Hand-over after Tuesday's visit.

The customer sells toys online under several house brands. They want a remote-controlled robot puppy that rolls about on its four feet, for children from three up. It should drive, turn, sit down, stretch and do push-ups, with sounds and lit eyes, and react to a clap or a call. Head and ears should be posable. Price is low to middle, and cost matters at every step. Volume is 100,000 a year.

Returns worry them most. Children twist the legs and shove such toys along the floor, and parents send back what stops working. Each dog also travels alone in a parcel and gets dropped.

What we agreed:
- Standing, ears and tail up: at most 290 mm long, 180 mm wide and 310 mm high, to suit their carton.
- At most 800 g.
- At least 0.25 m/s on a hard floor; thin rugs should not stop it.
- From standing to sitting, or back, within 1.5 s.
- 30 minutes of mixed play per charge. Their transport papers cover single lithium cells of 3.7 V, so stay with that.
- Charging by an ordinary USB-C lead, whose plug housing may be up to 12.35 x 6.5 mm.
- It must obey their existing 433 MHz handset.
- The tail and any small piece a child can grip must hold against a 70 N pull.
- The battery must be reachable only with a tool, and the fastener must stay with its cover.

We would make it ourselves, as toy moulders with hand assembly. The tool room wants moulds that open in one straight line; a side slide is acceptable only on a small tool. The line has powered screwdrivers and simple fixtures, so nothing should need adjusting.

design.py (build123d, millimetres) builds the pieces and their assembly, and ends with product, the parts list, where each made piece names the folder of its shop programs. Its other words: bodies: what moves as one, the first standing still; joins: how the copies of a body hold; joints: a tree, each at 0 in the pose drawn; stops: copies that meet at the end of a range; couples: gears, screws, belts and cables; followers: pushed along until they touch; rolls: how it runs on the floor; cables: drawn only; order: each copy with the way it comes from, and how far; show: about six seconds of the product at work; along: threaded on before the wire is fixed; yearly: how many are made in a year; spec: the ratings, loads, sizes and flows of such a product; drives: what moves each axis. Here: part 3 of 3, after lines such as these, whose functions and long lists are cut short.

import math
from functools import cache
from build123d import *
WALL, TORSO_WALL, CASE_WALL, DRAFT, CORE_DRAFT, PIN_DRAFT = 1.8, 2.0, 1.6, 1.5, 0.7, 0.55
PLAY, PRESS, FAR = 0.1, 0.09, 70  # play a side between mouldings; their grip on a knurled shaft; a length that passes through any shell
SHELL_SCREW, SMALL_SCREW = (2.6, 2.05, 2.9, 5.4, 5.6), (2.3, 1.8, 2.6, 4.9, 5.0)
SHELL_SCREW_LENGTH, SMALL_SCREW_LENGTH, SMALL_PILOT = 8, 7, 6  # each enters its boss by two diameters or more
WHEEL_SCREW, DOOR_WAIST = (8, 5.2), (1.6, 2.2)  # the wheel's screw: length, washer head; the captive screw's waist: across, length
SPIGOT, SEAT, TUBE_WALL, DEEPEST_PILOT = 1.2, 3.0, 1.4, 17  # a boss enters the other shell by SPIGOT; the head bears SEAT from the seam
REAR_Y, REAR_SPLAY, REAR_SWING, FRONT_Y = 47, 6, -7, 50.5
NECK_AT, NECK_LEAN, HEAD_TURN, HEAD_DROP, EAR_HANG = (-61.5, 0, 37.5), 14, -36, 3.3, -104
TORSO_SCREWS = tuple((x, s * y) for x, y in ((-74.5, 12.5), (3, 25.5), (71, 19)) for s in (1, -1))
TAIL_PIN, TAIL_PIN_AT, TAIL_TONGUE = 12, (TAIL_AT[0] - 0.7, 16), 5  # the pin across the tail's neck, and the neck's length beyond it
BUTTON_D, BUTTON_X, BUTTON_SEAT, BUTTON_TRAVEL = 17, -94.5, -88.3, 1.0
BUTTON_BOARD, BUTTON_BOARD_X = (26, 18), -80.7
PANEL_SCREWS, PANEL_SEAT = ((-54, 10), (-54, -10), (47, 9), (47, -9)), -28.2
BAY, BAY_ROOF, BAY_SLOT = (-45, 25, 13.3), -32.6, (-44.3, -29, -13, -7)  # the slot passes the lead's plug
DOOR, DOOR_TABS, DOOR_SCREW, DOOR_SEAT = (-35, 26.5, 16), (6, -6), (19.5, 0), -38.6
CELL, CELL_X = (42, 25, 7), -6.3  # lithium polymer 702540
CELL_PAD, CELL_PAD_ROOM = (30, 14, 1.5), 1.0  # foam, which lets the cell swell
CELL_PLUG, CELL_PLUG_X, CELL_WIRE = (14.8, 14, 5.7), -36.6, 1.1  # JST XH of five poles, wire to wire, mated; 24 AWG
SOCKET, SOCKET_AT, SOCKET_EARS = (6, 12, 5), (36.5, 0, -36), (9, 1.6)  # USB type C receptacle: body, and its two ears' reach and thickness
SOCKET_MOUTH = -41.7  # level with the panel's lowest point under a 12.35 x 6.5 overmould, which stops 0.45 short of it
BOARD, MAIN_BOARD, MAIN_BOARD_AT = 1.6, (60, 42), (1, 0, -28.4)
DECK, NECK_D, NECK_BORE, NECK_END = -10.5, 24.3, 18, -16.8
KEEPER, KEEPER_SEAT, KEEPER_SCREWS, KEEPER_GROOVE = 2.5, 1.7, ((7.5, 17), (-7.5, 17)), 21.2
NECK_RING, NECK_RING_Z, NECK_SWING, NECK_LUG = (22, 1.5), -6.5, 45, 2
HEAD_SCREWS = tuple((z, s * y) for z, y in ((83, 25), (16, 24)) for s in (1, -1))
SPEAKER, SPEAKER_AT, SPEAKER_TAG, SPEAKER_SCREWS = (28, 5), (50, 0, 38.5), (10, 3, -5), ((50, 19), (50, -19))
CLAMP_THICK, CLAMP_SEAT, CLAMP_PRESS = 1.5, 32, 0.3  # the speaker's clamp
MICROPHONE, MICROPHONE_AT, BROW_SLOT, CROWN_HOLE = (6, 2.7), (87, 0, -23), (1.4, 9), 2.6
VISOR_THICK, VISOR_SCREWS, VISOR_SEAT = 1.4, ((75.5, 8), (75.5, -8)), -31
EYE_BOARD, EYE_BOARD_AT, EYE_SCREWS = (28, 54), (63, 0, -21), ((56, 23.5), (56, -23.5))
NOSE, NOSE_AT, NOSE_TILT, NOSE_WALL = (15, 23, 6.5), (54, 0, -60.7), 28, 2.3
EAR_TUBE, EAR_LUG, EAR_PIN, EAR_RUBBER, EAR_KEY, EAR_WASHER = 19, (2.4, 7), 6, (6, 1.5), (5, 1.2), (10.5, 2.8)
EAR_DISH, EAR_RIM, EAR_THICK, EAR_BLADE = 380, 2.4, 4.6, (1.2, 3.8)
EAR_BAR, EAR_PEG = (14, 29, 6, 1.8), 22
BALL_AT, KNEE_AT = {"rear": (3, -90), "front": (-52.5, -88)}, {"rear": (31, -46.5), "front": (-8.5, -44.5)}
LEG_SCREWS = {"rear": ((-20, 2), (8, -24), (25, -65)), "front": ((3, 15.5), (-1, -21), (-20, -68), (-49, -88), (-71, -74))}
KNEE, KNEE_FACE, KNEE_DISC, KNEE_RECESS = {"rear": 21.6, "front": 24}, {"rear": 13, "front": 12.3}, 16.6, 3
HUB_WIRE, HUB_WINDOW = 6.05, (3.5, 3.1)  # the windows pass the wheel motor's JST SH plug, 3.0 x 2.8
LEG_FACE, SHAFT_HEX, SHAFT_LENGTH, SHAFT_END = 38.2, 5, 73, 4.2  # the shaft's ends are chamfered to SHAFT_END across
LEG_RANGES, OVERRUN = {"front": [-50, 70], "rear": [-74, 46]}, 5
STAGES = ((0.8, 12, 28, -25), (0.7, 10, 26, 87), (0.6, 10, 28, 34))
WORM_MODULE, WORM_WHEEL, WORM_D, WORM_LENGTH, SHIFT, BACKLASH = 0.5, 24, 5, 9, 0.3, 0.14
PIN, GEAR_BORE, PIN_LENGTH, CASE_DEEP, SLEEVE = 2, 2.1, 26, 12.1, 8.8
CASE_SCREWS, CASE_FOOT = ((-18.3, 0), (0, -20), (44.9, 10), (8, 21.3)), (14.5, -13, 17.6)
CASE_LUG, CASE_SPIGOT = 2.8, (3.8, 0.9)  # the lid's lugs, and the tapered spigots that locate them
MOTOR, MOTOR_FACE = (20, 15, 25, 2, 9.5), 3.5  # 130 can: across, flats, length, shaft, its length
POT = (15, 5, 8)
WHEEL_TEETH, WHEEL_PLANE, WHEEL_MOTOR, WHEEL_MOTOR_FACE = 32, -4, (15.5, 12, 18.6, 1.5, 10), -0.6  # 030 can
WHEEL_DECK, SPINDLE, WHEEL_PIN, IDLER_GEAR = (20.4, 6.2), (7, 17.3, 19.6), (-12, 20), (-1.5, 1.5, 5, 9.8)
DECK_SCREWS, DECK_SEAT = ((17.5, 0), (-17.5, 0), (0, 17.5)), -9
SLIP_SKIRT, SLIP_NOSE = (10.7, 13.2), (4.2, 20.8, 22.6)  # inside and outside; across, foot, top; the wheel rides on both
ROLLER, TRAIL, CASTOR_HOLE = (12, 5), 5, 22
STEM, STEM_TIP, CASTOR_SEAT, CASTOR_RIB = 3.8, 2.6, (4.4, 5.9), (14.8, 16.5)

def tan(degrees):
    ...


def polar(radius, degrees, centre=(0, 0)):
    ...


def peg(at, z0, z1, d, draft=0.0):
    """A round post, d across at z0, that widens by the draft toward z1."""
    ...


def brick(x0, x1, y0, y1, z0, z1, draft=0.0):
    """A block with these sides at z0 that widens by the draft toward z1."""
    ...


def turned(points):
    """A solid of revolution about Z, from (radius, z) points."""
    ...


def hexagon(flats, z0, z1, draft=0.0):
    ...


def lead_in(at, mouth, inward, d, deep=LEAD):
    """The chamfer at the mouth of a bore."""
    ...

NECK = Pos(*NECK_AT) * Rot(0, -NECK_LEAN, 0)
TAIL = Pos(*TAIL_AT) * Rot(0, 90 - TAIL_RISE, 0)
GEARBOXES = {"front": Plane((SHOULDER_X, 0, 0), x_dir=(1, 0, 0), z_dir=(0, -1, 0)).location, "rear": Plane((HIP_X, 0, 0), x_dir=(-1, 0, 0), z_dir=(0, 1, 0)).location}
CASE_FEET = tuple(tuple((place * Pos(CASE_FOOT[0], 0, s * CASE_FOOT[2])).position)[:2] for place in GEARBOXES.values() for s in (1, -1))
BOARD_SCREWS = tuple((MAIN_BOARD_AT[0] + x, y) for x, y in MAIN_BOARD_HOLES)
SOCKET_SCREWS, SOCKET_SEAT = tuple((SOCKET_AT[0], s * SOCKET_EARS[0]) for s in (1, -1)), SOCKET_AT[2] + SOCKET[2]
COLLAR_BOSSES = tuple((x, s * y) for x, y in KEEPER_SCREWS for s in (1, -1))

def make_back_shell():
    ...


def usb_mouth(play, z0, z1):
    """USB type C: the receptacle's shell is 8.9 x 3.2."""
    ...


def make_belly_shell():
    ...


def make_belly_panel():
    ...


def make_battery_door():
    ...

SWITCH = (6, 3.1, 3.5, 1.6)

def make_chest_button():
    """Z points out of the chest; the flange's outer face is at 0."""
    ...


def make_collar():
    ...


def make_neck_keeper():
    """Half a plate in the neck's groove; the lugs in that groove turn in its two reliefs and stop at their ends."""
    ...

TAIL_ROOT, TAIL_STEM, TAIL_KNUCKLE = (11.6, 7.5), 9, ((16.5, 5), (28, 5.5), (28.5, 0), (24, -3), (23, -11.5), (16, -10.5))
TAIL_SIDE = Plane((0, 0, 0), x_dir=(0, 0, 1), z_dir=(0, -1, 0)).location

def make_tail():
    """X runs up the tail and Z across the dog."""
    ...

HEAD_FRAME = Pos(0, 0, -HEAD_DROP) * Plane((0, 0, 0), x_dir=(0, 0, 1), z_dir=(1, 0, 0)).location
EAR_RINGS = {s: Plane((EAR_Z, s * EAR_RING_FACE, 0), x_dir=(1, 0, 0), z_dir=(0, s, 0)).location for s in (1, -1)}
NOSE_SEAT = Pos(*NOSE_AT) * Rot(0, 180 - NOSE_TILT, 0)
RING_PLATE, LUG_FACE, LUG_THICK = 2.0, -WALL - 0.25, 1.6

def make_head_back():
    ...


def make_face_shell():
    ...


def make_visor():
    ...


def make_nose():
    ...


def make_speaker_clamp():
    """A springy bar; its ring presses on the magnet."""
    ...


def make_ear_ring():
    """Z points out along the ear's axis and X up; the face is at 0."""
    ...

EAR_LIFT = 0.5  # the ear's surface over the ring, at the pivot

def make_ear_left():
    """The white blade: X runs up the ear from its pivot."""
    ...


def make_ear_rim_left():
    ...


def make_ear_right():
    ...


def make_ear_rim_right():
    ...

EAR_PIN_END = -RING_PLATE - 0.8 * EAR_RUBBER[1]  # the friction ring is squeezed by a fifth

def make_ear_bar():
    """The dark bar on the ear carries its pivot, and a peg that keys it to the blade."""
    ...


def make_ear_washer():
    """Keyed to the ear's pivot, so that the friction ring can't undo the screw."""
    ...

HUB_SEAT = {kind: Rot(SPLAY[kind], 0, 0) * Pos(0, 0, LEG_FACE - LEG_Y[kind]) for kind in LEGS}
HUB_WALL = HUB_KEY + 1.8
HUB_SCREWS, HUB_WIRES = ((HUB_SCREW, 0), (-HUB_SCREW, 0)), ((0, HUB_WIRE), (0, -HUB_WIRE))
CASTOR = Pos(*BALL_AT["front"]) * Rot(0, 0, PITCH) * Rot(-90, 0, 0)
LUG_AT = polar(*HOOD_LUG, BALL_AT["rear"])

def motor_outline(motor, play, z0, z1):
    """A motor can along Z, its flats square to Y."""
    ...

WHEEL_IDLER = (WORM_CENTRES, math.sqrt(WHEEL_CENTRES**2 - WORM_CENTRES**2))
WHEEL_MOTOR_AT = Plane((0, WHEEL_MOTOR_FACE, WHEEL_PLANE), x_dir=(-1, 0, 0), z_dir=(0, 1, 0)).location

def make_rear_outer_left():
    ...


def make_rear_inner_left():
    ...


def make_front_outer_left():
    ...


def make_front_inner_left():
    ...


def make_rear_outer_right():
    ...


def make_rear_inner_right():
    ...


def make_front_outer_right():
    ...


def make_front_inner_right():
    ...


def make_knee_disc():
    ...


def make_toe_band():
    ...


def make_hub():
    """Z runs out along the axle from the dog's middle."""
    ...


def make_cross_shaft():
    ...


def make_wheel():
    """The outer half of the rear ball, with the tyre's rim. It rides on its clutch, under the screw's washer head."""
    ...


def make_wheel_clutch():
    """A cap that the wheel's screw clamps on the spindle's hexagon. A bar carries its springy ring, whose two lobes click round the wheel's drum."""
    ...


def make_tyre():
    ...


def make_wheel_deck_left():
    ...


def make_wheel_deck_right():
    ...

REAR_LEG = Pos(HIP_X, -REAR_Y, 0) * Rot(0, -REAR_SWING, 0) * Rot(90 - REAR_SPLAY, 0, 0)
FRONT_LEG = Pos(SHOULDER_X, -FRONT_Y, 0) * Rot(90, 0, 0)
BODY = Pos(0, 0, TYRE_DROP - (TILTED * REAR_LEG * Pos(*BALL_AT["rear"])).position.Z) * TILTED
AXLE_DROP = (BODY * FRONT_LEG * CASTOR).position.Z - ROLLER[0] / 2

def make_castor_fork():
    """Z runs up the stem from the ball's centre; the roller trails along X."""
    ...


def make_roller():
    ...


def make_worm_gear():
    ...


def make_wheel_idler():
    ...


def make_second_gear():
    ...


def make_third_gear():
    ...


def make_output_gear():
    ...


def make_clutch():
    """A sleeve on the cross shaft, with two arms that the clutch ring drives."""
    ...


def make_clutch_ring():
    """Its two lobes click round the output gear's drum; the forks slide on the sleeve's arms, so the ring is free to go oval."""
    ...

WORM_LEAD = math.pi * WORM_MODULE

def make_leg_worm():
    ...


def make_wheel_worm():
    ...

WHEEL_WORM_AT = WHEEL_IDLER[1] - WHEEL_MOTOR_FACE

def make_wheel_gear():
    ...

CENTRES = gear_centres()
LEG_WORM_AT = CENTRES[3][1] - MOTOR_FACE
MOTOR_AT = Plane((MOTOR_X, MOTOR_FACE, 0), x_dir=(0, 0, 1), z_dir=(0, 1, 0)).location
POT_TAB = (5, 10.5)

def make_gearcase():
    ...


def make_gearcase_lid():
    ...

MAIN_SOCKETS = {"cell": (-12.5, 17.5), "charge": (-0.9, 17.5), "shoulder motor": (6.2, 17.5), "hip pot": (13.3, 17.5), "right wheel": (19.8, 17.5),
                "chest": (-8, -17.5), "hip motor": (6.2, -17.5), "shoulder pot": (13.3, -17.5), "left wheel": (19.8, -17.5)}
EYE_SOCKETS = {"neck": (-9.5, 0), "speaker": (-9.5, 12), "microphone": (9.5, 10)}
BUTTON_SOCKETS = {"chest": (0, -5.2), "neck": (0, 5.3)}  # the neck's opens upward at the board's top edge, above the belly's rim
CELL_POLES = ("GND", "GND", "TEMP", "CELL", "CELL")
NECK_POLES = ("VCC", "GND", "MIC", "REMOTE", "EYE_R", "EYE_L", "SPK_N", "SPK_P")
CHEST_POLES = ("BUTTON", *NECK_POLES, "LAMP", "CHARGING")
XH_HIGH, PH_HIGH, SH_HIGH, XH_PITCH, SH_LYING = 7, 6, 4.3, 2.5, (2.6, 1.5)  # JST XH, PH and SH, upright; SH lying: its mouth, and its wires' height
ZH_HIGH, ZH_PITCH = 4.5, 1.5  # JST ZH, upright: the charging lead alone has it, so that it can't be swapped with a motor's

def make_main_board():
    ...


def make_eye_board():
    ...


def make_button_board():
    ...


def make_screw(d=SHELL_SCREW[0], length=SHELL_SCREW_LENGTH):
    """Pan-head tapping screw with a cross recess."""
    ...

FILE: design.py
def make_wheel_screw():
    """Tapping screw with a washer head."""
    length, washer = WHEEL_SCREW
    with BuildPart() as screw:
        add([make_screw(SMALL_SCREW[0], length), peg((0, 0), 0, 0.5, washer)])
    return screw.part


def make_door_screw():
    """Captive tapping screw, waisted under its head, with a blunt end."""
    (d, *_), (waist, long), length = SMALL_SCREW, DOOR_WAIST, SMALL_SCREW_LENGTH
    with BuildPart() as screw:
        add([make_screw(d, length), peg((0, 0), -length, 1 - length, waist, 19), peg((0, 0), 1 - length, -long, d)])
        add(turned(((waist / 2, 0), (d, 0), (d, -long), (waist / 2, -long))), mode=Mode.SUBTRACT)
    return screw.part


def make_pin(length=PIN_LENGTH):
    with BuildPart() as pin:
        Cylinder(PIN / 2, length, align=(Align.CENTER, Align.CENTER, Align.MIN))
        chamfer(pin.edges().filter_by(GeomType.CIRCLE), 0.2)
    return pin.part


def make_o_ring(size=NECK_RING):
    with BuildPart() as ring:
        Torus(sum(size) / 2, size[1] / 2)
    return ring.part


def motor_tags(motor):
    """The two solder tags, on the flat by the end cap."""
    return [(s * 3.5, motor[1] / 2 + 1, 3 - motor[2]) for s in (1, -1)]


def make_motor_can(motor=MOTOR):
    wide, _, long, shaft, _ = motor
    with BuildPart() as can:
        add([motor_outline(motor, 0, -long, 0), peg((0, 0), 0, 0.08 * wide, 0.3 * wide), peg((0, 0), -long, -long - 2 * (motor == MOTOR) - 0.01, wide / 2)][: 3 if motor == MOTOR else 2])
        add([brick(x - 0.8, x + 0.8, y - 1.5, y + 0.6, z - 0.2, z + 0.2) for x, y, z in motor_tags(motor)])
        add(peg((0, 0), FAR, 1 - long, shaft + 0.06), mode=Mode.SUBTRACT)
    return can.part


def make_motor_rotor(motor=MOTOR):
    with BuildPart() as rotor:
        add(peg((0, 0), 1.05 - motor[2], motor[4], motor[3]))
    return rotor.part


def make_pot_body():
    d, high, rotor = POT
    with BuildPart() as pot:
        Cylinder(d / 2, high, align=(Align.CENTER, Align.CENTER, Align.MIN))
        add([brick(-POT_TAB[0], POT_TAB[0], 0, POT_TAB[1], 0, 3), *(brick(x - 0.5, x + 0.5, POT_TAB[1], POT_TAB[1] + 2, 1.8, 2.2) for x in (-2.5, 0, 2.5))])
        add([peg((0, 0), -1, high + 1, rotor + PLAY), peg((0, 0), 1, high - 1, rotor + 3)], mode=Mode.SUBTRACT)
    return pot.part


def make_pot_rotor():
    _, high, d = POT
    with BuildPart() as rotor:
        add([peg((0, 0), 0.1, high, d), peg((0, 0), 1.05, high - 1.05, d + 2.8)])
        add([hexagon(SHAFT_HEX + 0.05, -1, FAR).moved(Rot(0, 0, 30)), lead_in((0, 0), 0.1, 1, SHAFT_HEX, 0.5)], mode=Mode.SUBTRACT)
    return rotor.part


def make_cell():
    with BuildPart() as cell:
        Box(*CELL, align=(Align.CENTER, Align.CENTER, Align.MAX))
        fillet(cell.edges().filter_by(Axis.X), 1.5)
    return cell.part


def make_cell_pad():
    with BuildPart() as pad:
        Box(*CELL_PAD, align=(Align.CENTER, Align.CENTER, Align.MAX))
    return pad.part


def make_cell_plug():
    with BuildPart() as plug:
        Box(*CELL_PLUG)
        with BuildSketch(Plane.XZ):
            with GridLocations(XH_PITCH, 0, len(CELL_POLES), 1):
                Circle(0.7)
        extrude(amount=CELL_PLUG[1], both=True, mode=Mode.SUBTRACT)
    return plug.part


def make_charging_socket():
    x, _, z = SOCKET_AT
    with BuildPart() as socket:
        add([brick(x - SOCKET[0] / 2, x + SOCKET[0] / 2, -SOCKET[1] / 2, SOCKET[1] / 2, z, SOCKET_SEAT), usb_mouth(0, z, SOCKET_MOUTH)])
        with BuildSketch(Plane((x, 0, SOCKET_SEAT))):
            SlotCenterToCenter(2 * SOCKET_EARS[0], SOCKET[0], rotation=90)
            with Locations(*((0, y) for _, y in SOCKET_SCREWS)):
                Circle(SMALL_SCREW[2] / 2, mode=Mode.SUBTRACT)
        extrude(amount=SOCKET_EARS[1])
        add(usb_mouth(-0.3, SOCKET_MOUTH + 6.2, SOCKET_MOUTH - 1) - brick(x - 0.35, x + 0.35, -3.3, 3.3, z + 3, SOCKET_MOUTH + 1.5), mode=Mode.SUBTRACT)
    return socket.part


def make_speaker():
    r, deep = SPEAKER[0] / 2, SPEAKER[1]
    with BuildPart() as speaker:
        with BuildSketch(Plane.XZ):
            Polygon((0, -deep), (7, -deep), (7, -3), (r - 1.5, -2), (r, -2), (r, 0), (r - 1.5, 0), (5, -1.5), (0, -0.8), align=None)
        revolve(axis=Axis.Z)
        x, y, z = SPEAKER_TAG
        add([brick(x - 0.2, x + 0.2, s * y - 0.8, s * y + 0.8, -2, z) for s in SIDES])
    return speaker.part


def make_microphone():
    with BuildPart() as microphone:
        Cylinder(MICROPHONE[0] / 2, MICROPHONE[1], align=(Align.CENTER, Align.CENTER, Align.MIN))
    return microphone.part


def make_switch_body():
    side, high, plunger, _ = SWITCH
    with BuildPart() as switch:
        Box(side, side, high, align=(Align.CENTER, Align.CENTER, Align.MIN))
        add([peg((0, 0), 1.5 - BUTTON_TRAVEL, high - 0.6, plunger + 1.2), peg((0, 0), 2, high + 1, plunger + PLAY)], mode=Mode.SUBTRACT)
    return switch.part


def make_switch_plunger():
    _, high, d, proud = SWITCH
    with BuildPart() as plunger:
        add([peg((0, 0), 1.5, high - 0.6, d + 1.1), peg((0, 0), 2, high + proud, d)])
    return plunger.part


# ---------------------------------------------------------------- places

OVER = Rot(180, 0, 0)
SIDES, AXLES = (-1, 1), ("front", "rear")  # the dog's left, then its right


def spot(place, x=0, y=0, z=0):
    return list((place * Pos(x, y, z)).position)


def way(place, x=0, y=0, z=1):
    return list((place * Pos(x, y, z)).position - place.position)


def across(place, side):
    """A place on the dog's left, or its mirror image on the right."""
    flip = lambda v: (v[0], -v[1], v[2])
    return place if side < 0 else Plane(flip(spot(place)), x_dir=flip(way(place, 1, 0, 0)), z_dir=flip(way(place))).location


def screwed(frame, spots, z, side):
    """Places of screws whose heads lie on that side of the height z."""
    return [frame * Pos(*at[:2], z) * (OVER if side < 0 else Pos()) for at in spots]


def meshed(angle, teeth, mate, toward):
    """How far a gear is turned to mesh with one that stands at this angle and sees it in that direction."""
    return toward + 180 - (0.5 - (toward - angle) * teeth / 360) * 360 / mate


def worm_in_mesh(motor, wheel, along):
    """The worm's place on its motor, with a groove round the wheel's nearest tooth, and its turns for one of the wheel."""
    centre, axis = motor * Pos(0, 0, along), Vector(way(motor))
    tooth = min(((centre.inverse() * wheel * Pos(*polar(WORM_MODULE * WORM_WHEEL / 2, 360 * k / WORM_WHEEL))).position for k in range(WORM_WHEEL)), key=lambda p: p.length)
    hub = (centre.inverse() * wheel).position
    contact = Vector(way(wheel)).cross(centre.position - wheel.position)
    rise = WORM_MODULE * WORM_WHEEL / 2 * math.asin(tooth.Z / (WORM_MODULE * WORM_WHEEL / 2))
    return centre * Rot(0, 0, math.degrees(math.atan2(hub.Y, hub.X)) - 360 * rise / WORM_LEAD), -WORM_WHEEL * math.copysign(1, contact.dot(axis))


BOX = {axle: BODY * GEARBOXES[axle] for axle in AXLES}
AXLE_TURN = {"front": 0, "rear": -REAR_SWING}
SHAFT = {axle: BOX[axle] * Rot(0, 0, AXLE_TURN[axle]) for axle in AXLES}
LEG = {"front": BODY * FRONT_LEG, "rear": BODY * REAR_LEG}
HUB = {axle: LEG[axle] * HUB_SEAT[axle] * Pos(0, 0, -LEG_FACE) for axle in AXLES}


def train(axle):
    """The places of the third, second and first gear."""
    places, angle = [], AXLE_TURN[axle]
    for (_, pinion, wheel, toward), centre in zip(STAGES, CENTRES[1:]):
        angle = meshed(angle, wheel, pinion, toward)
        places.append(BOX[axle] * Pos(*centre) * Rot(0, 0, angle))
    return places


TRAIN = {axle: train(axle) for axle in AXLES}
LEG_WORM = {axle: worm_in_mesh(BOX[axle] * MOTOR_AT, TRAIN[axle][2], LEG_WORM_AT) for axle in AXLES}
WHEEL = {s: across(LEG["rear"] * Pos(*BALL_AT["rear"]), s) for s in SIDES}
IDLER_WAY = math.degrees(math.atan2(WHEEL_IDLER[1], WHEEL_IDLER[0]))
IDLER = {s: across(WHEEL[-1] * Pos(*WHEEL_IDLER, WHEEL_PLANE) * Rot(0, 0, meshed(0, WHEEL_TEETH, STAGES[2][1], IDLER_WAY)), s) for s in SIDES}
WHEEL_CAN = {s: across(WHEEL[-1] * WHEEL_MOTOR_AT, s) * Rot(0, 0, 90 + 90 * s) for s in SIDES}
WHEEL_WORM = {s: worm_in_mesh(WHEEL_CAN[s], IDLER[s], WHEEL_WORM_AT) for s in SIDES}
FORK = {s: across(LEG["front"] * CASTOR, s) for s in SIDES}
ROLLERS = {s: FORK[s] * Pos(TRAIL, 0, -AXLE_DROP) * Rot(90, 0, 0) for s in SIDES}
COLLAR_AT = BODY * NECK
SKULL = COLLAR_AT * Rot(0, 0, HEAD_TURN) * HEAD_FRAME
RINGS = {s: SKULL * EAR_RINGS[-s] for s in SIDES}
EARS = {s: RINGS[s] * Rot(0, 0, s * (90 - EAR_HANG)) for s in SIDES}
CHEST = BODY * Plane((0, 0, 0), x_dir=(0, -1, 0), z_dir=(-1, 0, 0)).location
BUTTON, BUTTON_PCB = CHEST * Pos(0, 0, -BUTTON_SEAT), CHEST * Pos(0, 0, -BUTTON_BOARD_X)
MAIN_PCB, EYE_PCB = BODY * Pos(*MAIN_BOARD_AT), SKULL * Pos(*EYE_BOARD_AT) * OVER
KEEPERS = [COLLAR_AT * Pos(0, 0, DECK - TORSO_WALL) * Rot(0, 0, a) for a in (180, 0)]
KNEE_SLANT = {"front": 5, "rear": 25}
DISCS = [across(LEG[axle] * Pos(*KNEE_AT[axle], face * (KNEE_FACE[axle] - KNEE_RECESS)) * Rot(0, 0, KNEE_SLANT[axle]) * (OVER if face < 0 else Pos()), s) for axle in AXLES for s in SIDES for face in (1, -1)]

# Screws, by what they hold, in the order of their copies
SHELL_SCREWS = {
    "torso": screwed(BODY, TORSO_SCREWS, -SEAT, -1),
    "head": screwed(SKULL, HEAD_SCREWS, SEAT, 1),
    **{("feet", axle): screwed(BODY, CASE_FEET[2 * k : 2 * k + 2], CASE_FOOT[1], 1) for k, axle in enumerate(AXLES)},
    **{("leg", axle, s): [across(place, s) for place in screwed(LEG[axle], LEG_SCREWS[axle], -SEAT, -1)] for axle in AXLES for s in SIDES},
}
SMALL_SCREWS = {
    "panel": screwed(BODY, PANEL_SCREWS, PANEL_SEAT, 1),
    "socket": screwed(BODY, SOCKET_SCREWS, SOCKET_SEAT + SOCKET_EARS[1], 1),
    "main board": screwed(BODY, BOARD_SCREWS[:2], MAIN_BOARD_AT[2] + BOARD, 1),
    "keepers": screwed(COLLAR_AT, COLLAR_BOSSES, DECK - TORSO_WALL - KEEPER_SEAT, -1),
    "visor": screwed(SKULL, VISOR_SCREWS, VISOR_SEAT, 1),
    "nose": screwed(SKULL * NOSE_SEAT, [(0, 0)], -NOSE_WALL, -1),
    "eye board": screwed(SKULL, EYE_SCREWS, EYE_BOARD_AT[2], 1),
    "speaker": screwed(SKULL, SPEAKER_SCREWS, CLAMP_SEAT - CLAMP_THICK, -1),
    **{("ear", s): screwed(EARS[s], [(0, 0)], EAR_PIN_END - EAR_WASHER[1], -1) for s in SIDES},
    **{("case", axle): screwed(BOX[axle], CASE_SCREWS, CASE_LUG, 1) for axle in AXLES},
    **{("hub", axle, s): [across(place, s) for place in screwed(LEG[axle] * HUB_SEAT[axle], HUB_SCREWS, HUB_WALL, 1)] for axle in AXLES for s in SIDES},
    **{("hood", s): [across(place, s) for place in screwed(LEG["rear"], [LUG_AT], -WALL, -1)] for s in SIDES},
    **{("deck", s): [across(place, s) for place in screwed(WHEEL[-1], DECK_SCREWS, DECK_SEAT, -1)] for s in SIDES},
}
WHEEL_SCREWS = {("wheel", s): screwed(WHEEL[s], [(0, 0)], SLIP_NOSE[2], 1) for s in SIDES}
DOOR_SCREWS = {"door": screwed(BODY, [DOOR_SCREW], DOOR_SEAT, -1)}
SCREWS = {"Shell screw": SHELL_SCREWS, "Small screw": SMALL_SCREWS, "Wheel screw": WHEEL_SCREWS, "Door screw": DOOR_SCREWS}

if __name__ == "__main__":
    shell_screw, small_screw, wheel_screw, wheel_clutch = make_screw(), make_screw(SMALL_SCREW[0], SMALL_SCREW_LENGTH), make_wheel_screw(), make_wheel_clutch()
    gear_pin, idler_pin, roller_pin = make_pin(), make_pin(WHEEL_PIN[1]), make_pin(10)
    gearcase, lid, worm_gear, second_gear, third_gear = make_gearcase(), make_gearcase_lid(), make_worm_gear(), make_second_gear(), make_third_gear()
    output_gear, clutch, clutch_ring, shaft, hub, leg_worm = make_output_gear(), make_clutch(), make_clutch_ring(), make_cross_shaft(), make_hub(), make_leg_worm()
    leg_can, leg_rotor, wheel_can, wheel_rotor = make_motor_can(), make_motor_rotor(), make_motor_can(WHEEL_MOTOR), make_motor_rotor(WHEEL_MOTOR)
    pot, pot_rotor, wheel_worm, wheel_gear, wheel, tyre = make_pot_body(), make_pot_rotor(), make_wheel_worm(), make_wheel_gear(), make_wheel(), make_tyre()
    idler, fork, roller, toe_band, disc, keeper = make_wheel_idler(), make_castor_fork(), make_roller(), make_toe_band(), make_knee_disc(), make_neck_keeper()
    ring, bar, ear_rubber, washer = make_ear_ring(), make_ear_bar(), make_o_ring(EAR_RUBBER), make_ear_washer()
    assembly = Compound(children=[
        BODY * make_belly_shell(),  # Belly shell-1
        BODY * make_back_shell(),  # Back shell-1
        BODY * make_belly_panel(),  # Belly panel-1
        BODY * make_battery_door(),  # Battery door-1
        BODY * Pos(CELL_X, 0, BAY_ROOF) * make_cell(),  # Cell-1
        BODY * Pos(CELL_X, 0, BAY_ROOF - CELL[2]) * make_cell_pad(),  # Cell pad-1
        BODY * Pos(CELL_PLUG_X, 0, BAY_ROOF - CELL_PLUG[2] / 2) * make_cell_plug(),  # Cell plug-1
        BODY * make_charging_socket(),  # Charging socket-1
        MAIN_PCB * make_main_board(),  # Main board-1
        BUTTON_PCB * make_button_board(),  # Button board-1
        BUTTON_PCB * Pos(0, 0, BOARD) * make_switch_body(),  # Switch-1
        BUTTON_PCB * Pos(0, 0, BOARD) * make_switch_plunger(),  # Switch plunger-1
        BUTTON * make_chest_button(),  # Chest button-1
        BODY * TAIL * TAIL_SIDE * make_tail(),  # Tail-1
        BODY * Pos(TAIL_PIN_AT[0], TAIL_PIN / 2, TAIL_PIN_AT[1]) * Rot(90, 0, 0) * make_pin(TAIL_PIN),  # Tail pin-1
        COLLAR_AT * make_collar(),  # Collar-1
        *[place * keeper for place in KEEPERS],  # Neck keeper
        COLLAR_AT * Pos(0, 0, NECK_RING_Z) * make_o_ring(),  # Neck friction ring-1
        SKULL * make_face_shell(),  # Face shell-1
        SKULL * make_head_back(),  # Head back-1
        SKULL * make_visor(),  # Visor-1
        SKULL * NOSE_SEAT * make_nose(),  # Nose-1
        EYE_PCB * make_eye_board(),  # Eye board-1
        SKULL * Pos(*MICROPHONE_AT) * make_microphone(),  # Microphone-1
        SKULL * Pos(*SPEAKER_AT) * make_speaker(),  # Speaker-1
        SKULL * Pos(SPEAKER_AT[0], 0, CLAMP_SEAT) * make_speaker_clamp(),  # Speaker clamp-1
        *[RINGS[s] * ring for s in SIDES],  # Ear ring
        EARS[-1] * make_ear_left(),  # Left ear-1
        EARS[1] * make_ear_right(),  # Right ear-1
        EARS[-1] * make_ear_rim_left(),  # Left ear rim-1
        EARS[1] * make_ear_rim_right(),  # Right ear rim-1
        *[EARS[s] * bar for s in SIDES],  # Ear bar
        *[EARS[s] * Pos(0, 0, (EAR_PIN_END - RING_PLATE) / 2) * ear_rubber for s in SIDES],  # Ear friction ring
        *[EARS[s] * Pos(0, 0, EAR_PIN_END) * washer for s in SIDES],  # Ear washer
        *[BOX[axle] * gearcase for axle in AXLES],  # Gearcase
        *[BOX[axle] * lid for axle in AXLES],  # Gearcase lid
        *[BOX[axle] * MOTOR_AT * leg_can for axle in AXLES],  # Leg motor
        *[BOX[axle] * MOTOR_AT * leg_rotor for axle in AXLES],  # Leg motor rotor
        *[LEG_WORM[axle][0] * leg_worm for axle in AXLES],  # Leg worm
        *[TRAIN[axle][2] * worm_gear for axle in AXLES],  # Worm gear
        *[IDLER[s] * idler for s in SIDES],  # Wheel idler
        *[TRAIN[axle][1] * second_gear for axle in AXLES],  # Second gear
        *[TRAIN[axle][0] * third_gear for axle in AXLES],  # Third gear
        *[SHAFT[axle] * output_gear for axle in AXLES],  # Output gear
        *[SHAFT[axle] * clutch for axle in AXLES],  # Clutch
        *[SHAFT[axle] * clutch_ring for axle in AXLES],  # Clutch ring
        *[SHAFT[axle] * Rot(0, 0, 30) * shaft for axle in AXLES],  # Cross shaft
        *[BOX[axle] * Pos(*at, -CASE_DEEP) * gear_pin for axle in AXLES for at in CENTRES[1:]],  # Gear pin
        *[BOX[axle] * Pos(0, 0, CASE_DEEP + CASE_WALL) * pot for axle in AXLES],  # Potentiometer
        *[SHAFT[axle] * Pos(0, 0, CASE_DEEP + CASE_WALL) * pot_rotor for axle in AXLES],  # Potentiometer rotor
        *[across(HUB[axle], s) * Rot(0, 0, 90 + 90 * s) * hub for axle in AXLES for s in SIDES],  # Hub
        LEG["front"] * make_front_outer_left(),  # Front left outer shell-1
        LEG["front"] * make_front_inner_left(),  # Front left inner shell-1
        across(LEG["front"], 1) * OVER * make_front_outer_right(),  # Front right outer shell-1
        across(LEG["front"], 1) * OVER * make_front_inner_right(),  # Front right inner shell-1
        LEG["rear"] * make_rear_outer_left(),  # Rear left outer shell-1
        LEG["rear"] * make_rear_inner_left(),  # Rear left inner shell-1
        across(LEG["rear"], 1) * OVER * make_rear_outer_right(),  # Rear right outer shell-1
        across(LEG["rear"], 1) * OVER * make_rear_inner_right(),  # Rear right inner shell-1
        *[place * disc for place in DISCS],  # Knee disc
        *[LEG["front"] * Pos(*BALL_AT["front"], -(s + 1) * FRONT_Y) * toe_band for s in SIDES],  # Toe band
        *[FORK[s] * fork for s in SIDES],  # Castor fork
        *[ROLLERS[s] * roller for s in SIDES],  # Roller
        *[ROLLERS[s] * Pos(0, 0, -5) * roller_pin for s in SIDES],  # Roller pin
        *[WHEEL_CAN[s] * wheel_can for s in SIDES],  # Wheel motor
        *[WHEEL_CAN[s] * wheel_rotor for s in SIDES],  # Wheel motor rotor
        *[WHEEL_WORM[s][0] * wheel_worm for s in SIDES],  # Wheel worm
        *[IDLER[s] * Pos(0, 0, WHEEL_PIN[0] - WHEEL_PLANE) * idler_pin for s in SIDES],  # Idler pin
        *[WHEEL[s] * wheel_gear for s in SIDES],  # Wheel gear
        WHEEL[-1] * make_wheel_deck_left(),  # Left wheel deck-1
        WHEEL[1] * OVER * make_wheel_deck_right(),  # Right wheel deck-1
        *[WHEEL[s] * wheel_clutch for s in SIDES],  # Wheel clutch
        *[WHEEL[s] * wheel for s in SIDES],  # Wheel
        *[WHEEL[s] * tyre for s in SIDES],  # Tyre
        *[place * shell_screw for places in SHELL_SCREWS.values() for place in places],  # Shell screw
        *[place * small_screw for places in SMALL_SCREWS.values() for place in places],  # Small screw
        *[place * wheel_screw for places in WHEEL_SCREWS.values() for place in places],  # Wheel screw
        DOOR_SCREWS["door"][0] * make_door_screw(),  # Door screw-1
    ])

# ---------------------------------------------------------------- the product

WHITE, DARK, BLACK, BLUE, NATURAL = "#f1efec plastic", "#2b2e35 plastic", "#17181b plastic", "#1479b4 paint", "#e9e4d2 plastic"
NAME, HAND = {"front": "shoulder", "rear": "hip"}, {-1: "left", 1: "right"}


def made(folder, material, finish, **more):
    return {"folder": folder, "material": material, "finish": finish, **more}


def special_screw(name, plain, length):
    return {"bought": name, "material": "steel", "finish": "zinc steel", "grams": 0.3, "threads": [{"male": True, "d": SMALL_SCREW[0], "pitch": -0.8, "from": [0, 0, -plain], "to": [0, 0, -length]}]}


def screws(key):
    """The copies of the screws that hold this."""
    name, table = next(kind for kind in SCREWS.items() if key in kind[1])
    before = sum(len(table[k]) for k in list(table)[: list(table).index(key)])
    return [f"{name}-{before + n + 1}" for n in range(len(table[key]))]


def put(copies, direction=None, travel=40, **more):
    return {"put": [copies] if isinstance(copies, str) else copies, **({"from": direction, "travel": travel} if direction else {}), **more}


def drive_in(key):
    return put(screws(key), way(next(table[key][0] for table in SCREWS.values() if key in table)), 60)


def group(name, *steps):
    return {"group": name, "steps": list(steps)}


def hinge(name, on, place, **more):
    return {"name": name, "type": "hinge", "on": on, "moves": name, "at": spot(place), "axis": way(place), **more}


def leg_names(axle, s):
    """A leg's number among the four, its side's among the two, and its outer and inner shell."""
    return 2 * AXLES.index(axle) + SIDES.index(s) + 1, SIDES.index(s) + 1, *(f"{axle.capitalize()} {HAND[s]} {shell} shell-1" for shell in ("outer", "inner"))


def leg_steps(axle, s):
    n, k, outer, inner = leg_names(axle, s)
    out, back = way(across(LEG[axle], s)), way(across(LEG[axle], s), z=-1)
    if axle == "front":
        foot = [group(f"castor {k}", put(f"Castor fork-{k}"), put(f"Roller-{k}", way(FORK[s], z=-1), 20), put(f"Roller pin-{k}", way(ROLLERS[s]), 15)), put(f"@castor {k}", out), put(f"Toe band-{k}", out)]
    else:
        foot = [group(f"wheel motor {k}", put([f"Wheel motor-{k}", f"Wheel motor rotor-{k}"]), put(f"Wheel worm-{k}", way(WHEEL_CAN[s]), 15)), put(f"@wheel motor {k}", out), put(f"Idler pin-{k}", out), put(f"Wheel idler-{k}", out),
                put(f"Wheel gear-{k}", out), put(f"{HAND[s].capitalize()} wheel deck-1", out), drive_in(("deck", s)), put(f"Wheel clutch-{k}", out),
                group(f"wheel {k}", put(f"Wheel-{k}"), put(f"Tyre-{k}", back, 15)), put(f"@wheel {k}", out), drive_in(("wheel", s))]
    return group(f"leg {n}", put(inner), put(f"Hub-{n}", [0, -s, 0]), drive_in(("hub", axle, s)), *foot, put(outer, out), drive_in(("leg", axle, s)), *([drive_in(("hood", s))] if axle == "rear" else []),
                 put(f"Knee disc-{2 * n - 1}", out, 20), put(f"Knee disc-{2 * n}", back, 20))


def axle_steps(axle):
    k, top = AXLES.index(axle) + 1, way(BOX[axle])
    steps = [put(f"Gearcase-{k}"), put([f"Gear pin-{3 * k - i}" for i in (2, 1, 0)], top),
             group(f"leg motor {k}", put([f"Leg motor-{k}", f"Leg motor rotor-{k}"]), put(f"Leg worm-{k}", way(BOX[axle] * MOTOR_AT), 15)), put(f"@leg motor {k}", top),
             *(put(f"{name}-{k}", top) for name in ("Clutch", "Clutch ring", "Output gear", "Third gear", "Worm gear", "Second gear", "Gearcase lid")), drive_in(("case", axle)),
             put(f"Cross shaft-{k}", top, 80), put([f"Potentiometer-{k}", f"Potentiometer rotor-{k}"], top)]
    for s in SIDES:
        steps += [leg_steps(axle, s), put(f"@leg {leg_names(axle, s)[0]}", [0, s, 0])]
    return [group(f"{axle} axle", *steps), {"put": [f"@{axle} axle"], "path": [way(BODY, z=27), way(BODY, 110 if axle == "rear" else -110, 0, 0)]}, drive_in(("feet", axle))]


def ear_steps(s):
    k, hand, out, inward = SIDES.index(s) + 1, HAND[s].capitalize(), way(EARS[s]), way(EARS[s], z=-1)
    return [group(f"ear {k}", put(f"{hand} ear-1"), put(f"{hand} ear rim-1", in_place="poured"), put(f"Ear bar-{k}", out, 20), put(f"Ear ring-{k}", inward, 20), put(f"Ear friction ring-{k}", inward, 20), put(f"Ear washer-{k}", inward, 20), drive_in(("ear", s))),
            put(f"@ear {k}", way(SKULL), 70)]


UP, DOWN = way(BODY), way(BODY, z=-1)
HEAD_STEPS = group("head", put("Face shell-1"), put("Visor-1", way(SKULL, z=-1), 60), drive_in("visor"), put("Nose-1", way(SKULL, z=-1), 20), drive_in("nose"), put("Microphone-1", way(SKULL)), put("Eye board-1", way(SKULL)), drive_in("eye board"),
                   *ear_steps(-1), *ear_steps(1),
                   group("head back", put("Head back-1"), put("Speaker-1", way(SKULL, z=-1), 50), put("Speaker clamp-1", way(SKULL, z=-1), 50), drive_in("speaker")), put("@head back", way(SKULL), 70), drive_in("head"),
                   put("Neck friction ring-1", way(COLLAR_AT, z=-1), 20))
ORDER = [
    put("Belly shell-1"), put("Belly panel-1", DOWN), drive_in("panel"), put("Charging socket-1", UP, 50), drive_in("socket"), put("Main board-1", UP, 50), drive_in("main board"),
    *axle_steps("front"), *axle_steps("rear"),
    group("button board", put("Button board-1"), put(["Switch-1", "Switch plunger-1"], way(CHEST), 10)), put("@button board", UP), put("Chest button-1", UP),
    group("back", put("Back shell-1"), put("Tail-1", UP), put("Tail pin-1", path=[way(BODY, 0, TAIL_PIN - 2, 0), way(BODY, z=-30)]), put("Collar-1", way(COLLAR_AT)), HEAD_STEPS, put("@head", way(COLLAR_AT), 60),
          *({"put": [f"Neck keeper-{k + 1}"], "path": [way(place, 0, 2, 0), way(place, 0, 0, -50)]} for k, place in enumerate(KEEPERS)), drive_in("keepers")),
    put("@back", UP, 80), drive_in("torso"), put("Cell plug-1", path=[way(BODY, 13, 0, 0), way(BODY, z=-20)]), group("cell", put("Cell-1"), put("Cell pad-1", DOWN, 10)), put("@cell", DOWN, 20),
    put("Battery door-1", turn={"at": spot(BODY, DOOR[0], 0, -42.6), "axis": [0, 1, 0], "angle": 20}, path=[way(BODY, 4, 0, -1.4), way(BODY, z=-20)]), drive_in("door"),
]

NECK_RANGE = [-NECK_SWING - HEAD_TURN, NECK_SWING - HEAD_TURN]
bodies = {"torso": []}
joints, couples, joins, drives = [], [], [], []
for k, axle in enumerate(AXLES, 1):
    name = NAME[axle]
    bodies[name] = [f"{part}-{k}" for part in ("Output gear", "Clutch ring", "Clutch", "Cross shaft", "Potentiometer rotor")]
    joints.append(hinge(name, "torso", BOX[axle] * (OVER if axle == "front" else Pos()), range=LEG_RANGES[axle]))
    driver, wheel_copy, sense = name, f"Output gear-{k}", -1 if axle == "front" else 1
    for gear, place, (_, pinion, wheel_teeth, _) in zip(("Third gear", "Second gear", "Worm gear"), TRAIN[axle], STAGES):
        body = f"{name} {gear.lower()}"
        bodies[body] = [f"{gear}-{k}"]
        joints.append(hinge(body, "torso", place))
        couples.append({"follows": body, "drive": driver, "ratio": -sense * wheel_teeth / pinion, "between": [f"{gear}-{k}", wheel_copy]})
        driver, wheel_copy, sense = body, f"{gear}-{k}", 1
    bodies[f"{name} rotor"] = [f"Leg motor rotor-{k}", f"Leg worm-{k}"]
    joints.append(hinge(f"{name} rotor", "torso", LEG_WORM[axle][0]))
    couples.append({"follows": f"{name} rotor", "drive": driver, "ratio": LEG_WORM[axle][1], "between": [f"Leg worm-{k}", wheel_copy]})
    joins.append([f"Leg worm-{k}", f"Leg motor rotor-{k}", "press"])
    # 9,000 rpm free and 4.4 mN m stalled, through 408 to 1 at 41 %: 90 degrees a second at 0.2 N m, 40 at the rated 0.5, which it gives for seconds only
    drives.append({"joint": name, "by": [f"Leg motor-{k}", f"Leg motor rotor-{k}"], "rated": 0.5, "peak": 0.7, "speed": 90})
    for s in SIDES:
        n, i, outer, inner = leg_names(axle, s)
        bodies[name] += [outer, inner, f"Hub-{n}", f"Knee disc-{2 * n - 1}", f"Knee disc-{2 * n}", *(copy for what in ("leg", "hub") for copy in screws((what, axle, s)))]
        joins += [[f"Knee disc-{2 * n - 1}", outer, "glue"], [f"Knee disc-{2 * n}", inner, "glue"]]
for k, s in enumerate(SIDES, 1):
    hand, idler_teeth = HAND[s], STAGES[2][1]
    bodies["shoulder"].append(f"Toe band-{k}")
    bodies["hip"] += [f"Wheel motor-{k}", f"Idler pin-{k}", f"{hand.capitalize()} wheel deck-1", *screws(("deck", s)), *screws(("hood", s))]
    bodies |= {f"{hand} wheel": [f"Wheel-{k}", f"Tyre-{k}", f"Wheel clutch-{k}", f"Wheel gear-{k}", *screws(("wheel", s))], f"{hand} idler": [f"Wheel idler-{k}"], f"{hand} wheel rotor": [f"Wheel motor rotor-{k}", f"Wheel worm-{k}"],
               f"{hand} castor": [f"Castor fork-{k}", f"Roller pin-{k}"], f"{hand} roller": [f"Roller-{k}"],
               f"{hand} ear": [f"{hand.capitalize()} ear-1", f"{hand.capitalize()} ear rim-1", f"Ear bar-{k}", f"Ear washer-{k}", f"Ear friction ring-{k}", *screws(("ear", s))]}
    joints += [hinge(f"{hand} wheel", "hip", WHEEL[s] * (OVER if s > 0 else Pos())), hinge(f"{hand} idler", "hip", IDLER[s]), hinge(f"{hand} wheel rotor", "hip", WHEEL_WORM[s][0]),
               hinge(f"{hand} castor", "shoulder", FORK[s] * Pos(0, 0, -CASTOR_SEAT[1])), hinge(f"{hand} roller", f"{hand} castor", ROLLERS[s])]
    couples += [{"follows": f"{hand} idler", "drive": f"{hand} wheel", "ratio": s * WHEEL_TEETH / idler_teeth, "between": [f"Wheel idler-{k}", f"Wheel gear-{k}"]},
                {"follows": f"{hand} wheel rotor", "drive": f"{hand} idler", "ratio": WHEEL_WORM[s][1], "between": [f"Wheel worm-{k}", f"Wheel idler-{k}"]}]
    joins += [[f"Wheel worm-{k}", f"Wheel motor rotor-{k}", "press"], [f"Tyre-{k}", f"Wheel-{k}", "press"], [f"Roller pin-{k}", f"Castor fork-{k}", "press"], [f"{hand.capitalize()} ear rim-1", f"{hand.capitalize()} ear-1", "overmould"]]
    # 10,000 rpm free and 1.8 mN m stalled, through 77 to 1 at 45 %: 0.3 m/s on a hard floor, 0.18 at the rated 0.03 N m
    drives.append({"joint": f"{hand} wheel", "by": [f"Wheel motor-{k}", f"Wheel motor rotor-{k}"], "rated": 0.03, "peak": 0.06, "speed": 660})
bodies["neck"] = ["Face shell-1", "Head back-1", "Visor-1", "Nose-1", "Eye board-1", "Microphone-1", "Speaker-1", "Speaker clamp-1", "Ear ring-1", "Ear ring-2", "Neck friction ring-1",
                  *(copy for what in ("head", "visor", "nose", "eye board", "speaker") for copy in screws(what))]
bodies |= {"button": ["Chest button-1"], "switch": ["Switch plunger-1"]}
joints += [hinge("neck", "torso", COLLAR_AT * Pos(0, 0, NECK_RING_Z), range=NECK_RANGE, holds_by=["Neck friction ring-1", "Collar-1"]),
           *(hinge(f"{HAND[s]} ear", "neck", EARS[s] * (OVER if s > 0 else Pos()), holds_by=[f"Ear friction ring-{k}", f"Ear ring-{k}"]) for k, s in enumerate(SIDES, 1)),
           *({"name": name, "type": "slide", "on": "torso", "moves": name, "at": spot(BUTTON), "axis": way(BUTTON, z=-1), "range": [0, BUTTON_TRAVEL], "holds_by": "hand"} for name in ("button", "switch"))]
joins += [["Tail pin-1", "Tail-1", "press"], ["Microphone-1", "Face shell-1", "glue"], ["Cell pad-1", "Cell-1", "glue"], ["Switch-1", "Button board-1", "solder"]]


def lead(d, finish, *corners):
    """A wire from corner to corner, each a body and a point, with every corner rounded."""
    points, through = [Vector(p) for _, p in corners], []
    runs = [b - a for a, b in zip(points, points[1:])]
    needs = [0, *(tan(a.get_angle(b) / 2) for a, b in zip(runs, runs[1:])), 0]
    for k, (body, _) in enumerate(corners):
        beside = [i for i in (k - 1, k) if 0 <= i < len(runs)]
        reach = needs[k] and needs[k] * min(8 * d, *((runs[i].length - 0.3) / (needs[i] + needs[i + 1]) for i in beside))
        through += [[body, list(points[k] + runs[i].normalized() * (reach if i == k else -reach)), list(runs[i].normalized())] for i in beside]
    return {"d": d, "finish": finish, "through": through}


def on(body, frame, *points):
    return [(body, spot(frame, *p)) for p in points]


def plug(socket, across_pins=0, rise=16, high=PH_HIGH):
    """The last two corners of a wire that comes down into a socket of the main board."""
    x, y = MAIN_SOCKETS[socket]
    return on("torso", MAIN_PCB, (x + across_pins, y, BOARD + rise), (x + across_pins, y, BOARD + high))


def eye_plug(socket, across_pins=0, rise=12):
    x, y = EYE_SOCKETS[socket]
    return on("neck", EYE_PCB, (x, y + across_pins, -rise), (x, y + across_pins, -SH_HIGH))


def bundled(corners, radius, degrees):
    """One wire's corners, beside those of the middle of its harness."""
    aside = (Plane((0, 0, 0), x_dir=(1, -1, 0), z_dir=(1, 1, 1)).location * Pos(*polar(radius, degrees))).position
    return [(body, list(Vector(point) + aside)) for body, point in corners]


HARNESS = [f"{colour} plastic" for colour in ("violet", "red", "black", "yellow", "green", "blue", "white", "grey", "brown", "orange", "pink")]
POLES, CABLES = {1: "red plastic", -1: "black plastic"}, []
for k, carries in enumerate(CELL_POLES):
    pin, level, aside = k - 2, BAY_ROOF - CELL_PLUG[2] / 2, 11.2 + 0.6 * (-1) ** k
    pole = CELL_PLUG_X + pin * XH_PITCH
    in_bay = ((CELL_X - CELL[0] / 2, aside, level - 2.2 - pin / 2), (pole, aside, level), (pole, 6, level), (pole, -6, level), (pole, -11, level), (pole, -11, -24))
    run = bundled(on("torso", BODY, (-27.5, 16, -24), (-26.5, 20.5, -8)), 1.1, 72 * k)
    CABLES.append(lead(CELL_WIRE, {"GND": POLES[-1], "CELL": POLES[1]}.get(carries, "yellow plastic"), *on("torso", BODY, *in_bay), *run, *plug("cell", pin * XH_PITCH, 19 + pin, XH_HIGH)))
# The rear axle's leads have loops, so that they are plugged while it is held 27 up and 45 back; the speaker's lets the head's halves stand 70 apart
for p, colour in POLES.items():
    speaker_loop = ((SPEAKER_TAG[0], 24 + p / 2, p / 2 - 22), (-20, 24 + p / 2, p / 2 - 24), (-20, p / 2 - 22, p / 2 - 27))
    CABLES += [
        lead(1.0, colour, *on("torso", BODY, (SOCKET_AT[0], 2 * p, SOCKET_SEAT + SOCKET_EARS[1]), (SOCKET_AT[0], 2 * p, -23.5), (31 + 0.7 * p, 15, -22.5), (24, 24, -12 + 0.7 * p)), *plug("charge", -p * ZH_PITCH / 2, 17 + 0.6 * p, ZH_HIGH)),
        lead(0.8, colour, *on("neck", SKULL * Pos(*SPEAKER_AT), *((SPEAKER_TAG[0], p * SPEAKER_TAG[1], z) for z in (SPEAKER_TAG[2], p / 2 - 19)), *speaker_loop), *eye_plug("speaker", -0.5 * p)),
        lead(0.8, colour, *on("neck", SKULL * Pos(*MICROPHONE_AT), (0, p, MICROPHONE[1]), (0, p, 15)), *eye_plug("microphone", -0.5 * p, 13)),
    ]
    for axle, socket, loop in (("front", "shoulder motor", ((-0.5, 8, -2),)), ("rear", "hip motor", ((3, -10, 5), (-4, -18, 8), (-17, -18.5, 8), (-17, -18.5, -1)))):
        x, y, z = motor_tags(MOTOR)[p < 0]
        CABLES.append(lead(1.0, colour, *on("torso", BOX[axle] * MOTOR_AT, (x, y + 0.6, z), (x, y + 6.5 + 0.4 * p, z)), *bundled(on("torso", BODY, *loop), 0.6, 90 * p), *plug(socket, -p, 26 + 0.6 * p)))
    for s in SIDES:
        x, y, z = motor_tags(WHEEL_MOTOR)[p < 0]
        tag, mirror_on = tuple((WHEEL_MOTOR_AT * Pos(x, y, z)).position), lambda corners: [(body, (a, -s * b, c)) for body, (a, b, c) in corners]
        ball = on("hip", WHEEL[-1], (tag[0], tag[1] - 0.2, tag[2]), (tag[0] + 5.5, tag[1] - 1.6 - 0.8 * p, tag[2]), (13.7, -11, 1 + 0.5 * p), (13.7, 13.5, 0.5 * p), (13.3, 19, -6 + 0.5 * p))
        leg = on("hip", LEG["rear"], (22, -50, -3 + 0.5 * p), (12, -34, -2 + 0.5 * p), (0.5 * p, -25, -1), (0.5 * p, -HUB_WIRE, 0.5))
        hub = on("hip", HUB["rear"], (0.5 * p, -HUB_WIRE, LEG_FACE + 2.5), (0.5 * p, -HUB_WIRE, 26.5))
        loop = on("torso", BODY, *((x, y + 0.5 * p, z) for x, y, z in ((46, -26, -17), (36, -26, -4), (35, -24, 13), (9.5, -22, 12), (9.5, -22, 0))))
        CABLES.append(lead(0.8, colour, *mirror_on([*ball, *leg, *hub, *loop]), *plug(f"{HAND[s]} wheel", -p / 2, 26 + p / 2, SH_HIGH)))
for axle, socket, facing, loop in (("front", "shoulder pot", -1, ()), ("rear", "hip pot", 1, ((-14, 18, 13), (-14, 18, 4)))):
    for k, colour in zip((-1, 0, 1), ("red plastic", "yellow plastic", "black plastic")):
        z = CASE_DEEP + CASE_WALL + 2
        run = bundled(on("torso", BODY, *loop), 0.6, 120 * k)
        CABLES.append(lead(0.8, colour, *on("torso", BOX[axle], (2.5 * k, POT_TAB[1] + 2, z), (2.5 * k, 17.5 - k, z), (24, 17.5 - k, z + 1.8)), *run, *plug(socket, facing * k, 32 - k, SH_HIGH)))
for k, colour in enumerate(HARNESS):
    pin, (x, y) = len(CHEST_POLES) // 2 - k, BUTTON_SOCKETS["chest"]
    run = bundled(on("torso", BODY, (-69, -3, -21), (-54, -24, -19), (-30, -24.5, -18), (-22, -24, -7)), 1.7, 360 * k / len(CHEST_POLES))
    CABLES.append(lead(0.8, colour, *on("torso", BUTTON_PCB, *((x - pin, y, -z) for z in (SH_HIGH, 10))), *run, *plug("chest", pin, 19 + pin / 2, SH_HIGH)))
# The neck's harness has a loop beside the shoulder's gearbox, so that it is plugged while the back is held 80 over the belly
for k, colour in enumerate(HARNESS[1 : 1 + len(NECK_POLES)]):
    pin, (x, y), (mouth, high) = 3.5 - k, BUTTON_SOCKETS["neck"], SH_LYING
    loop = on("torso", BODY, (-68, -7, 14), (-64, -23, 9), (-37, -24.5, 8), (-37, -24.5, 17.5), (-57.5, -25, 17))
    run = bundled([*loop, *on("torso", COLLAR_AT, (0, -1, -19.8)), *on("neck", COLLAR_AT, (0, 0, 14))], 2.1, 45 * k)
    CABLES.append(lead(0.8, colour, *on("torso", BUTTON_PCB, *((x - pin, y + up, -high) for up in (mouth, mouth + 7))), *run, *eye_plug("neck", -pin, 20)))

# Rails: 3.7 V from the cell (6 A, protection at 7 A), on two poles of its plug each way (6 A), through a 5 A resettable fuse and power switch Q17 to all loads;
# 5 V 0.3 A from the USB socket (JST ZH, 1 A) to charger U3, which reads the cell's thermistor on the plug's fifth pole, lights the chest red and holds the dog switched off.
# The four motors draw 2.5 A at their rated loads and 4.0 A stalled; with voice and lamps the most is 4.6 A, and 5.2 for a moment on a full cell.
# Shoulder and hip motor (1.4 A each at the peak, JST PH) and the wheel motors (0.6 A each, JST SH): a bridge of four transistors and a pair of wires each, the wheels' through the hip hubs.
# Controller U1 cuts a motor that is stalled for two seconds: it reads the axles' potentiometers (ADC0 and ADC7, three wires each) and a shunt under each wheel's bridge (ADC1, ADC2).
# The chest button is the on and off switch and the stop button: latch U4 opens Q17 without the controller's help. Off, the dog takes about 12 microamperes.
# R3 in Q17's gate starts the bus softly.
# Eleven wires to the button board: the button, its blue and its red lamp, and the eight that go on through the neck: supply, return, microphone,
# the remote's 433 MHz receiver, two eyes, and the speaker's pair from voice chip U2.
LEG_MOTOR, SMALL_MOTOR = (f"DC motor {rating}, knurled shaft, with suppression capacitor" for rating in ("130, 3.7 V 3.5 W, 9000 rpm", "030, 3.7 V 1.2 W, 10000 rpm"))
SENSOR, TACT = "rotary potentiometer 10k, 15 mm, hollow hexagon rotor", "tactile switch 6 x 6 x 5, long travel 1.3 mm, 12 V 50 mA"
product = {
    "name": "Robot puppy",
    "yearly": 100000,
    "pieces": {
        "Belly shell": made("belly_shell", "ABS", WHITE), "Back shell": made("back_shell", "ABS", WHITE), "Belly panel": made("belly_panel", "ABS", DARK), "Battery door": made("battery_door", "ABS", DARK),
        "Tail": made("tail", "rubber", "#24262c rubber"),
        "Chest button": made("chest_button", "PC", "#bcd6f2 plastic"), "Collar": made("collar", "ABS", BLUE), "Neck keeper": made("neck_keeper", "acetal (POM)", NATURAL),
        "Face shell": made("face_shell", "ABS", WHITE), "Head back": made("head_back", "ABS", WHITE), "Visor": made("visor", "PC", BLACK), "Nose": made("nose", "ABS", BLACK), "Speaker clamp": made("speaker_clamp", "ABS", WHITE, flexible=True),
        "Ear ring": made("ear_ring", "ABS", BLUE), "Ear bar": made("ear_bar", "ABS", DARK),
        **{f"{hand.capitalize()} ear": made(f"ear_{hand}", "ABS", WHITE) for hand in HAND.values()},
        **{f"{hand.capitalize()} ear rim": made(f"ear_rim_{hand}", "TPE", DARK) for hand in HAND.values()},
        **{f"{hand.capitalize()} wheel deck": made(f"wheel_deck_{hand}", "acetal (POM)", NATURAL) for hand in HAND.values()},
        **{f"{axle.capitalize()} {hand} {shell} shell": made(f"{axle}_{shell}_{hand}", "ABS", WHITE) for axle in AXLES for hand in HAND.values() for shell in ("outer", "inner")},
        "Knee disc": made("knee_disc", "ABS", DARK), "Toe band": made("toe_band", "ABS", BLACK), "Wheel": made("wheel", "ABS", WHITE), "Tyre": made("tyre", "TPE", "black rubber"),
        "Castor fork": made("castor_fork", "acetal (POM)", BLACK), "Roller": made("roller", "acetal (POM)", BLACK), "Hub": made("hub", "acetal (POM)", NATURAL),
        "Gearcase": made("gearcase", "PA6", "#8d9096 plastic"), "Gearcase lid": made("gearcase_lid", "PA6", "#8d9096 plastic"), "Cross shaft": made("cross_shaft", "free-cutting steel 11SMnPb30", "zinc steel"),
        "Leg worm": made("leg_worm", "PA6", NATURAL), "Wheel worm": made("wheel_worm", "PA6", NATURAL), "Worm gear": made("worm_gear", "acetal (POM)", NATURAL), "Second gear": made("second_gear", "PA6-GF30", NATURAL),

        "Third gear": made("third_gear", "acetal (POM)", NATURAL), "Output gear": made("output_gear", "PA6", NATURAL), "Wheel idler": made("wheel_idler", "acetal (POM)", NATURAL), "Wheel gear": made("wheel_gear", "PA6", NATURAL),
        "Clutch": made("clutch", "acetal (POM)", NATURAL), "Clutch ring": made("clutch_ring", "acetal (POM)", NATURAL), "Wheel clutch": made("wheel_clutch", "acetal (POM)", NATURAL),
        "Ear washer": made("ear_washer", "acetal (POM)", NATURAL),
        "Main board": made("main_board", "FR4", "green"), "Eye board": made("eye_board", "FR4", "green"), "Button board": made("button_board", "FR4", "green"),
        "Leg motor": {"bought": LEG_MOTOR, "material": "steel", "finish": "zinc steel", "grams": 16}, "Leg motor rotor": {"bought": LEG_MOTOR, "material": "steel", "finish": "steel", "grams": 0.8},
        "Wheel motor": {"bought": SMALL_MOTOR, "material": "steel", "finish": "zinc steel", "grams": 10}, "Wheel motor rotor": {"bought": SMALL_MOTOR, "material": "steel", "finish": "steel", "grams": 0.4},
        "Potentiometer": {"bought": SENSOR, "material": "PA6", "finish": BLACK, "grams": 1.5}, "Potentiometer rotor": {"bought": SENSOR, "material": "PA6", "finish": WHITE, "grams": 0.3},
        "Switch": {"bought": TACT, "material": "PA6", "finish": BLACK, "grams": 0.2}, "Switch plunger": {"bought": TACT, "material": "PA6", "finish": BLACK, "grams": 0.05},
        "Cell": {"bought": "lithium polymer cell 702540, 3.7 V 600 mAh 10C, with 7 A protection circuit and 10k thermistor", "material": "aluminium", "finish": "#2456c8 plastic", "grams": 14},
        "Cell plug": {"bought": "JST XH plug and socket, 5 poles, wire to wire, 3 A a pole", "material": "PA6", "finish": WHITE, "grams": 1.2},
        "Cell pad": {"bought": "self-adhesive foam pad 30 x 14 x 1.5", "material": "foam", "finish": "black rubber", "grams": 0.1},
        "Charging socket": {"bought": "USB type C charging socket with two screw ears, leads and 5k1 resistors, 5 V 1 A", "material": "PA6", "finish": BLACK, "grams": 1.5},
        "Speaker": {"bought": "speaker 28 mm, 8 ohm 0.5 W", "material": "steel", "finish": BLACK, "grams": 6}, "Microphone": {"bought": "electret microphone 6 x 2.7, 3 V", "material": "aluminium", "finish": "aluminium", "grams": 0.3},
        "Neck friction ring": {"bought": "ORING 22x1.5"}, "Ear friction ring": {"bought": "ORING 6x1.5"},
        "Gear pin": {"bought": "ISO2338 2x26"}, "Idler pin": {"bought": "ISO2338 2x20"}, "Tail pin": {"bought": "ISO2338 2x12"},
        "Roller pin": {"bought": "pin 2 x 10, knurled at one end", "material": "steel", "finish": "steel", "grams": 0.25},
        "Shell screw": {"bought": "TAPPING 2.6x8"}, "Small screw": {"bought": "TAPPING 2.3x7"},
        "Wheel screw": special_screw("washer-head tapping screw 2.3 x 8", 0, WHEEL_SCREW[0]), "Door screw": special_screw("captive tapping screw 2.3 x 7, waisted, blunt end", DOOR_WAIST[1], SMALL_SCREW_LENGTH),
    },
    "bodies": bodies,
    "joins": joins,
    "joints": joints,
    "stops": [{"joint": "neck", "at": at, "between": ["Face shell-1", f"Neck keeper-{k}"]} for at, k in zip(NECK_RANGE, (2, 1))],
    "couples": couples,
    "followers": [{"joint": "switch", "between": ["Switch plunger-1", "Chest button-1"], "toward": -1}],  # the switch's own spring returns both
    "drives": drives,
    "rolls": {"along": [-1, 0, 0], "wheels": [[f"{HAND[s]} {joint}", f"{copy}-{k}"] for k, s in enumerate(SIDES, 1) for joint, copy in (("wheel", "Tyre"), ("roller", "Roller"))]},
    "cables": CABLES,
    "order": ORDER,
    "show": [
        {"move": {"button": BUTTON_TRAVEL}, "seconds": 0.2}, {"light": True, "move": {"button": 0}, "seconds": 0.2},
        {"move": {"roll": 120, "neck": 41, "left ear": 170, "right ear": 170}, "seconds": 1.5},
        {"move": {"hip": 45, "shoulder": 5}, "seconds": 1.2}, {"move": {"hip": -20, "shoulder": 45}, "seconds": 1.5},
        {"move": {"hip": 0, "shoulder": 0}, "seconds": 1}, {"move": {"roll": 0, "neck": 0, "left ear": 0, "right ear": 0}, "seconds": 1.2},
    ],
    # Loads: the axles and wheels as their clutches slip, and a toy's pull test on the small pieces and the tail.
    "spec": {"grams": 700, "volts": 3.7, "run_hours": 0.5, "loads": [
        *({"joint": joint, "newton_metres": 0.8} for joint in NAME.values()), *({"joint": f"{hand} wheel", "newton_metres": 0.14} for hand in HAND.values()),
        {"on": "Tail-1", "newtons": 70, "way": way(BODY * TAIL), "at": spot(BODY * TAIL, z=TAIL_ROOT[1])},
        {"on": "Nose-1", "newtons": 70, "way": way(SKULL * NOSE_SEAT), "at": spot(SKULL * NOSE_SEAT, z=NOSE[2])},
        {"on": "Ear bar-1", "newtons": 70, "way": way(EARS[-1]), "at": spot(EARS[-1], z=EAR_LIFT + EAR_BLADE[1] + EAR_BAR[3])}]},
}
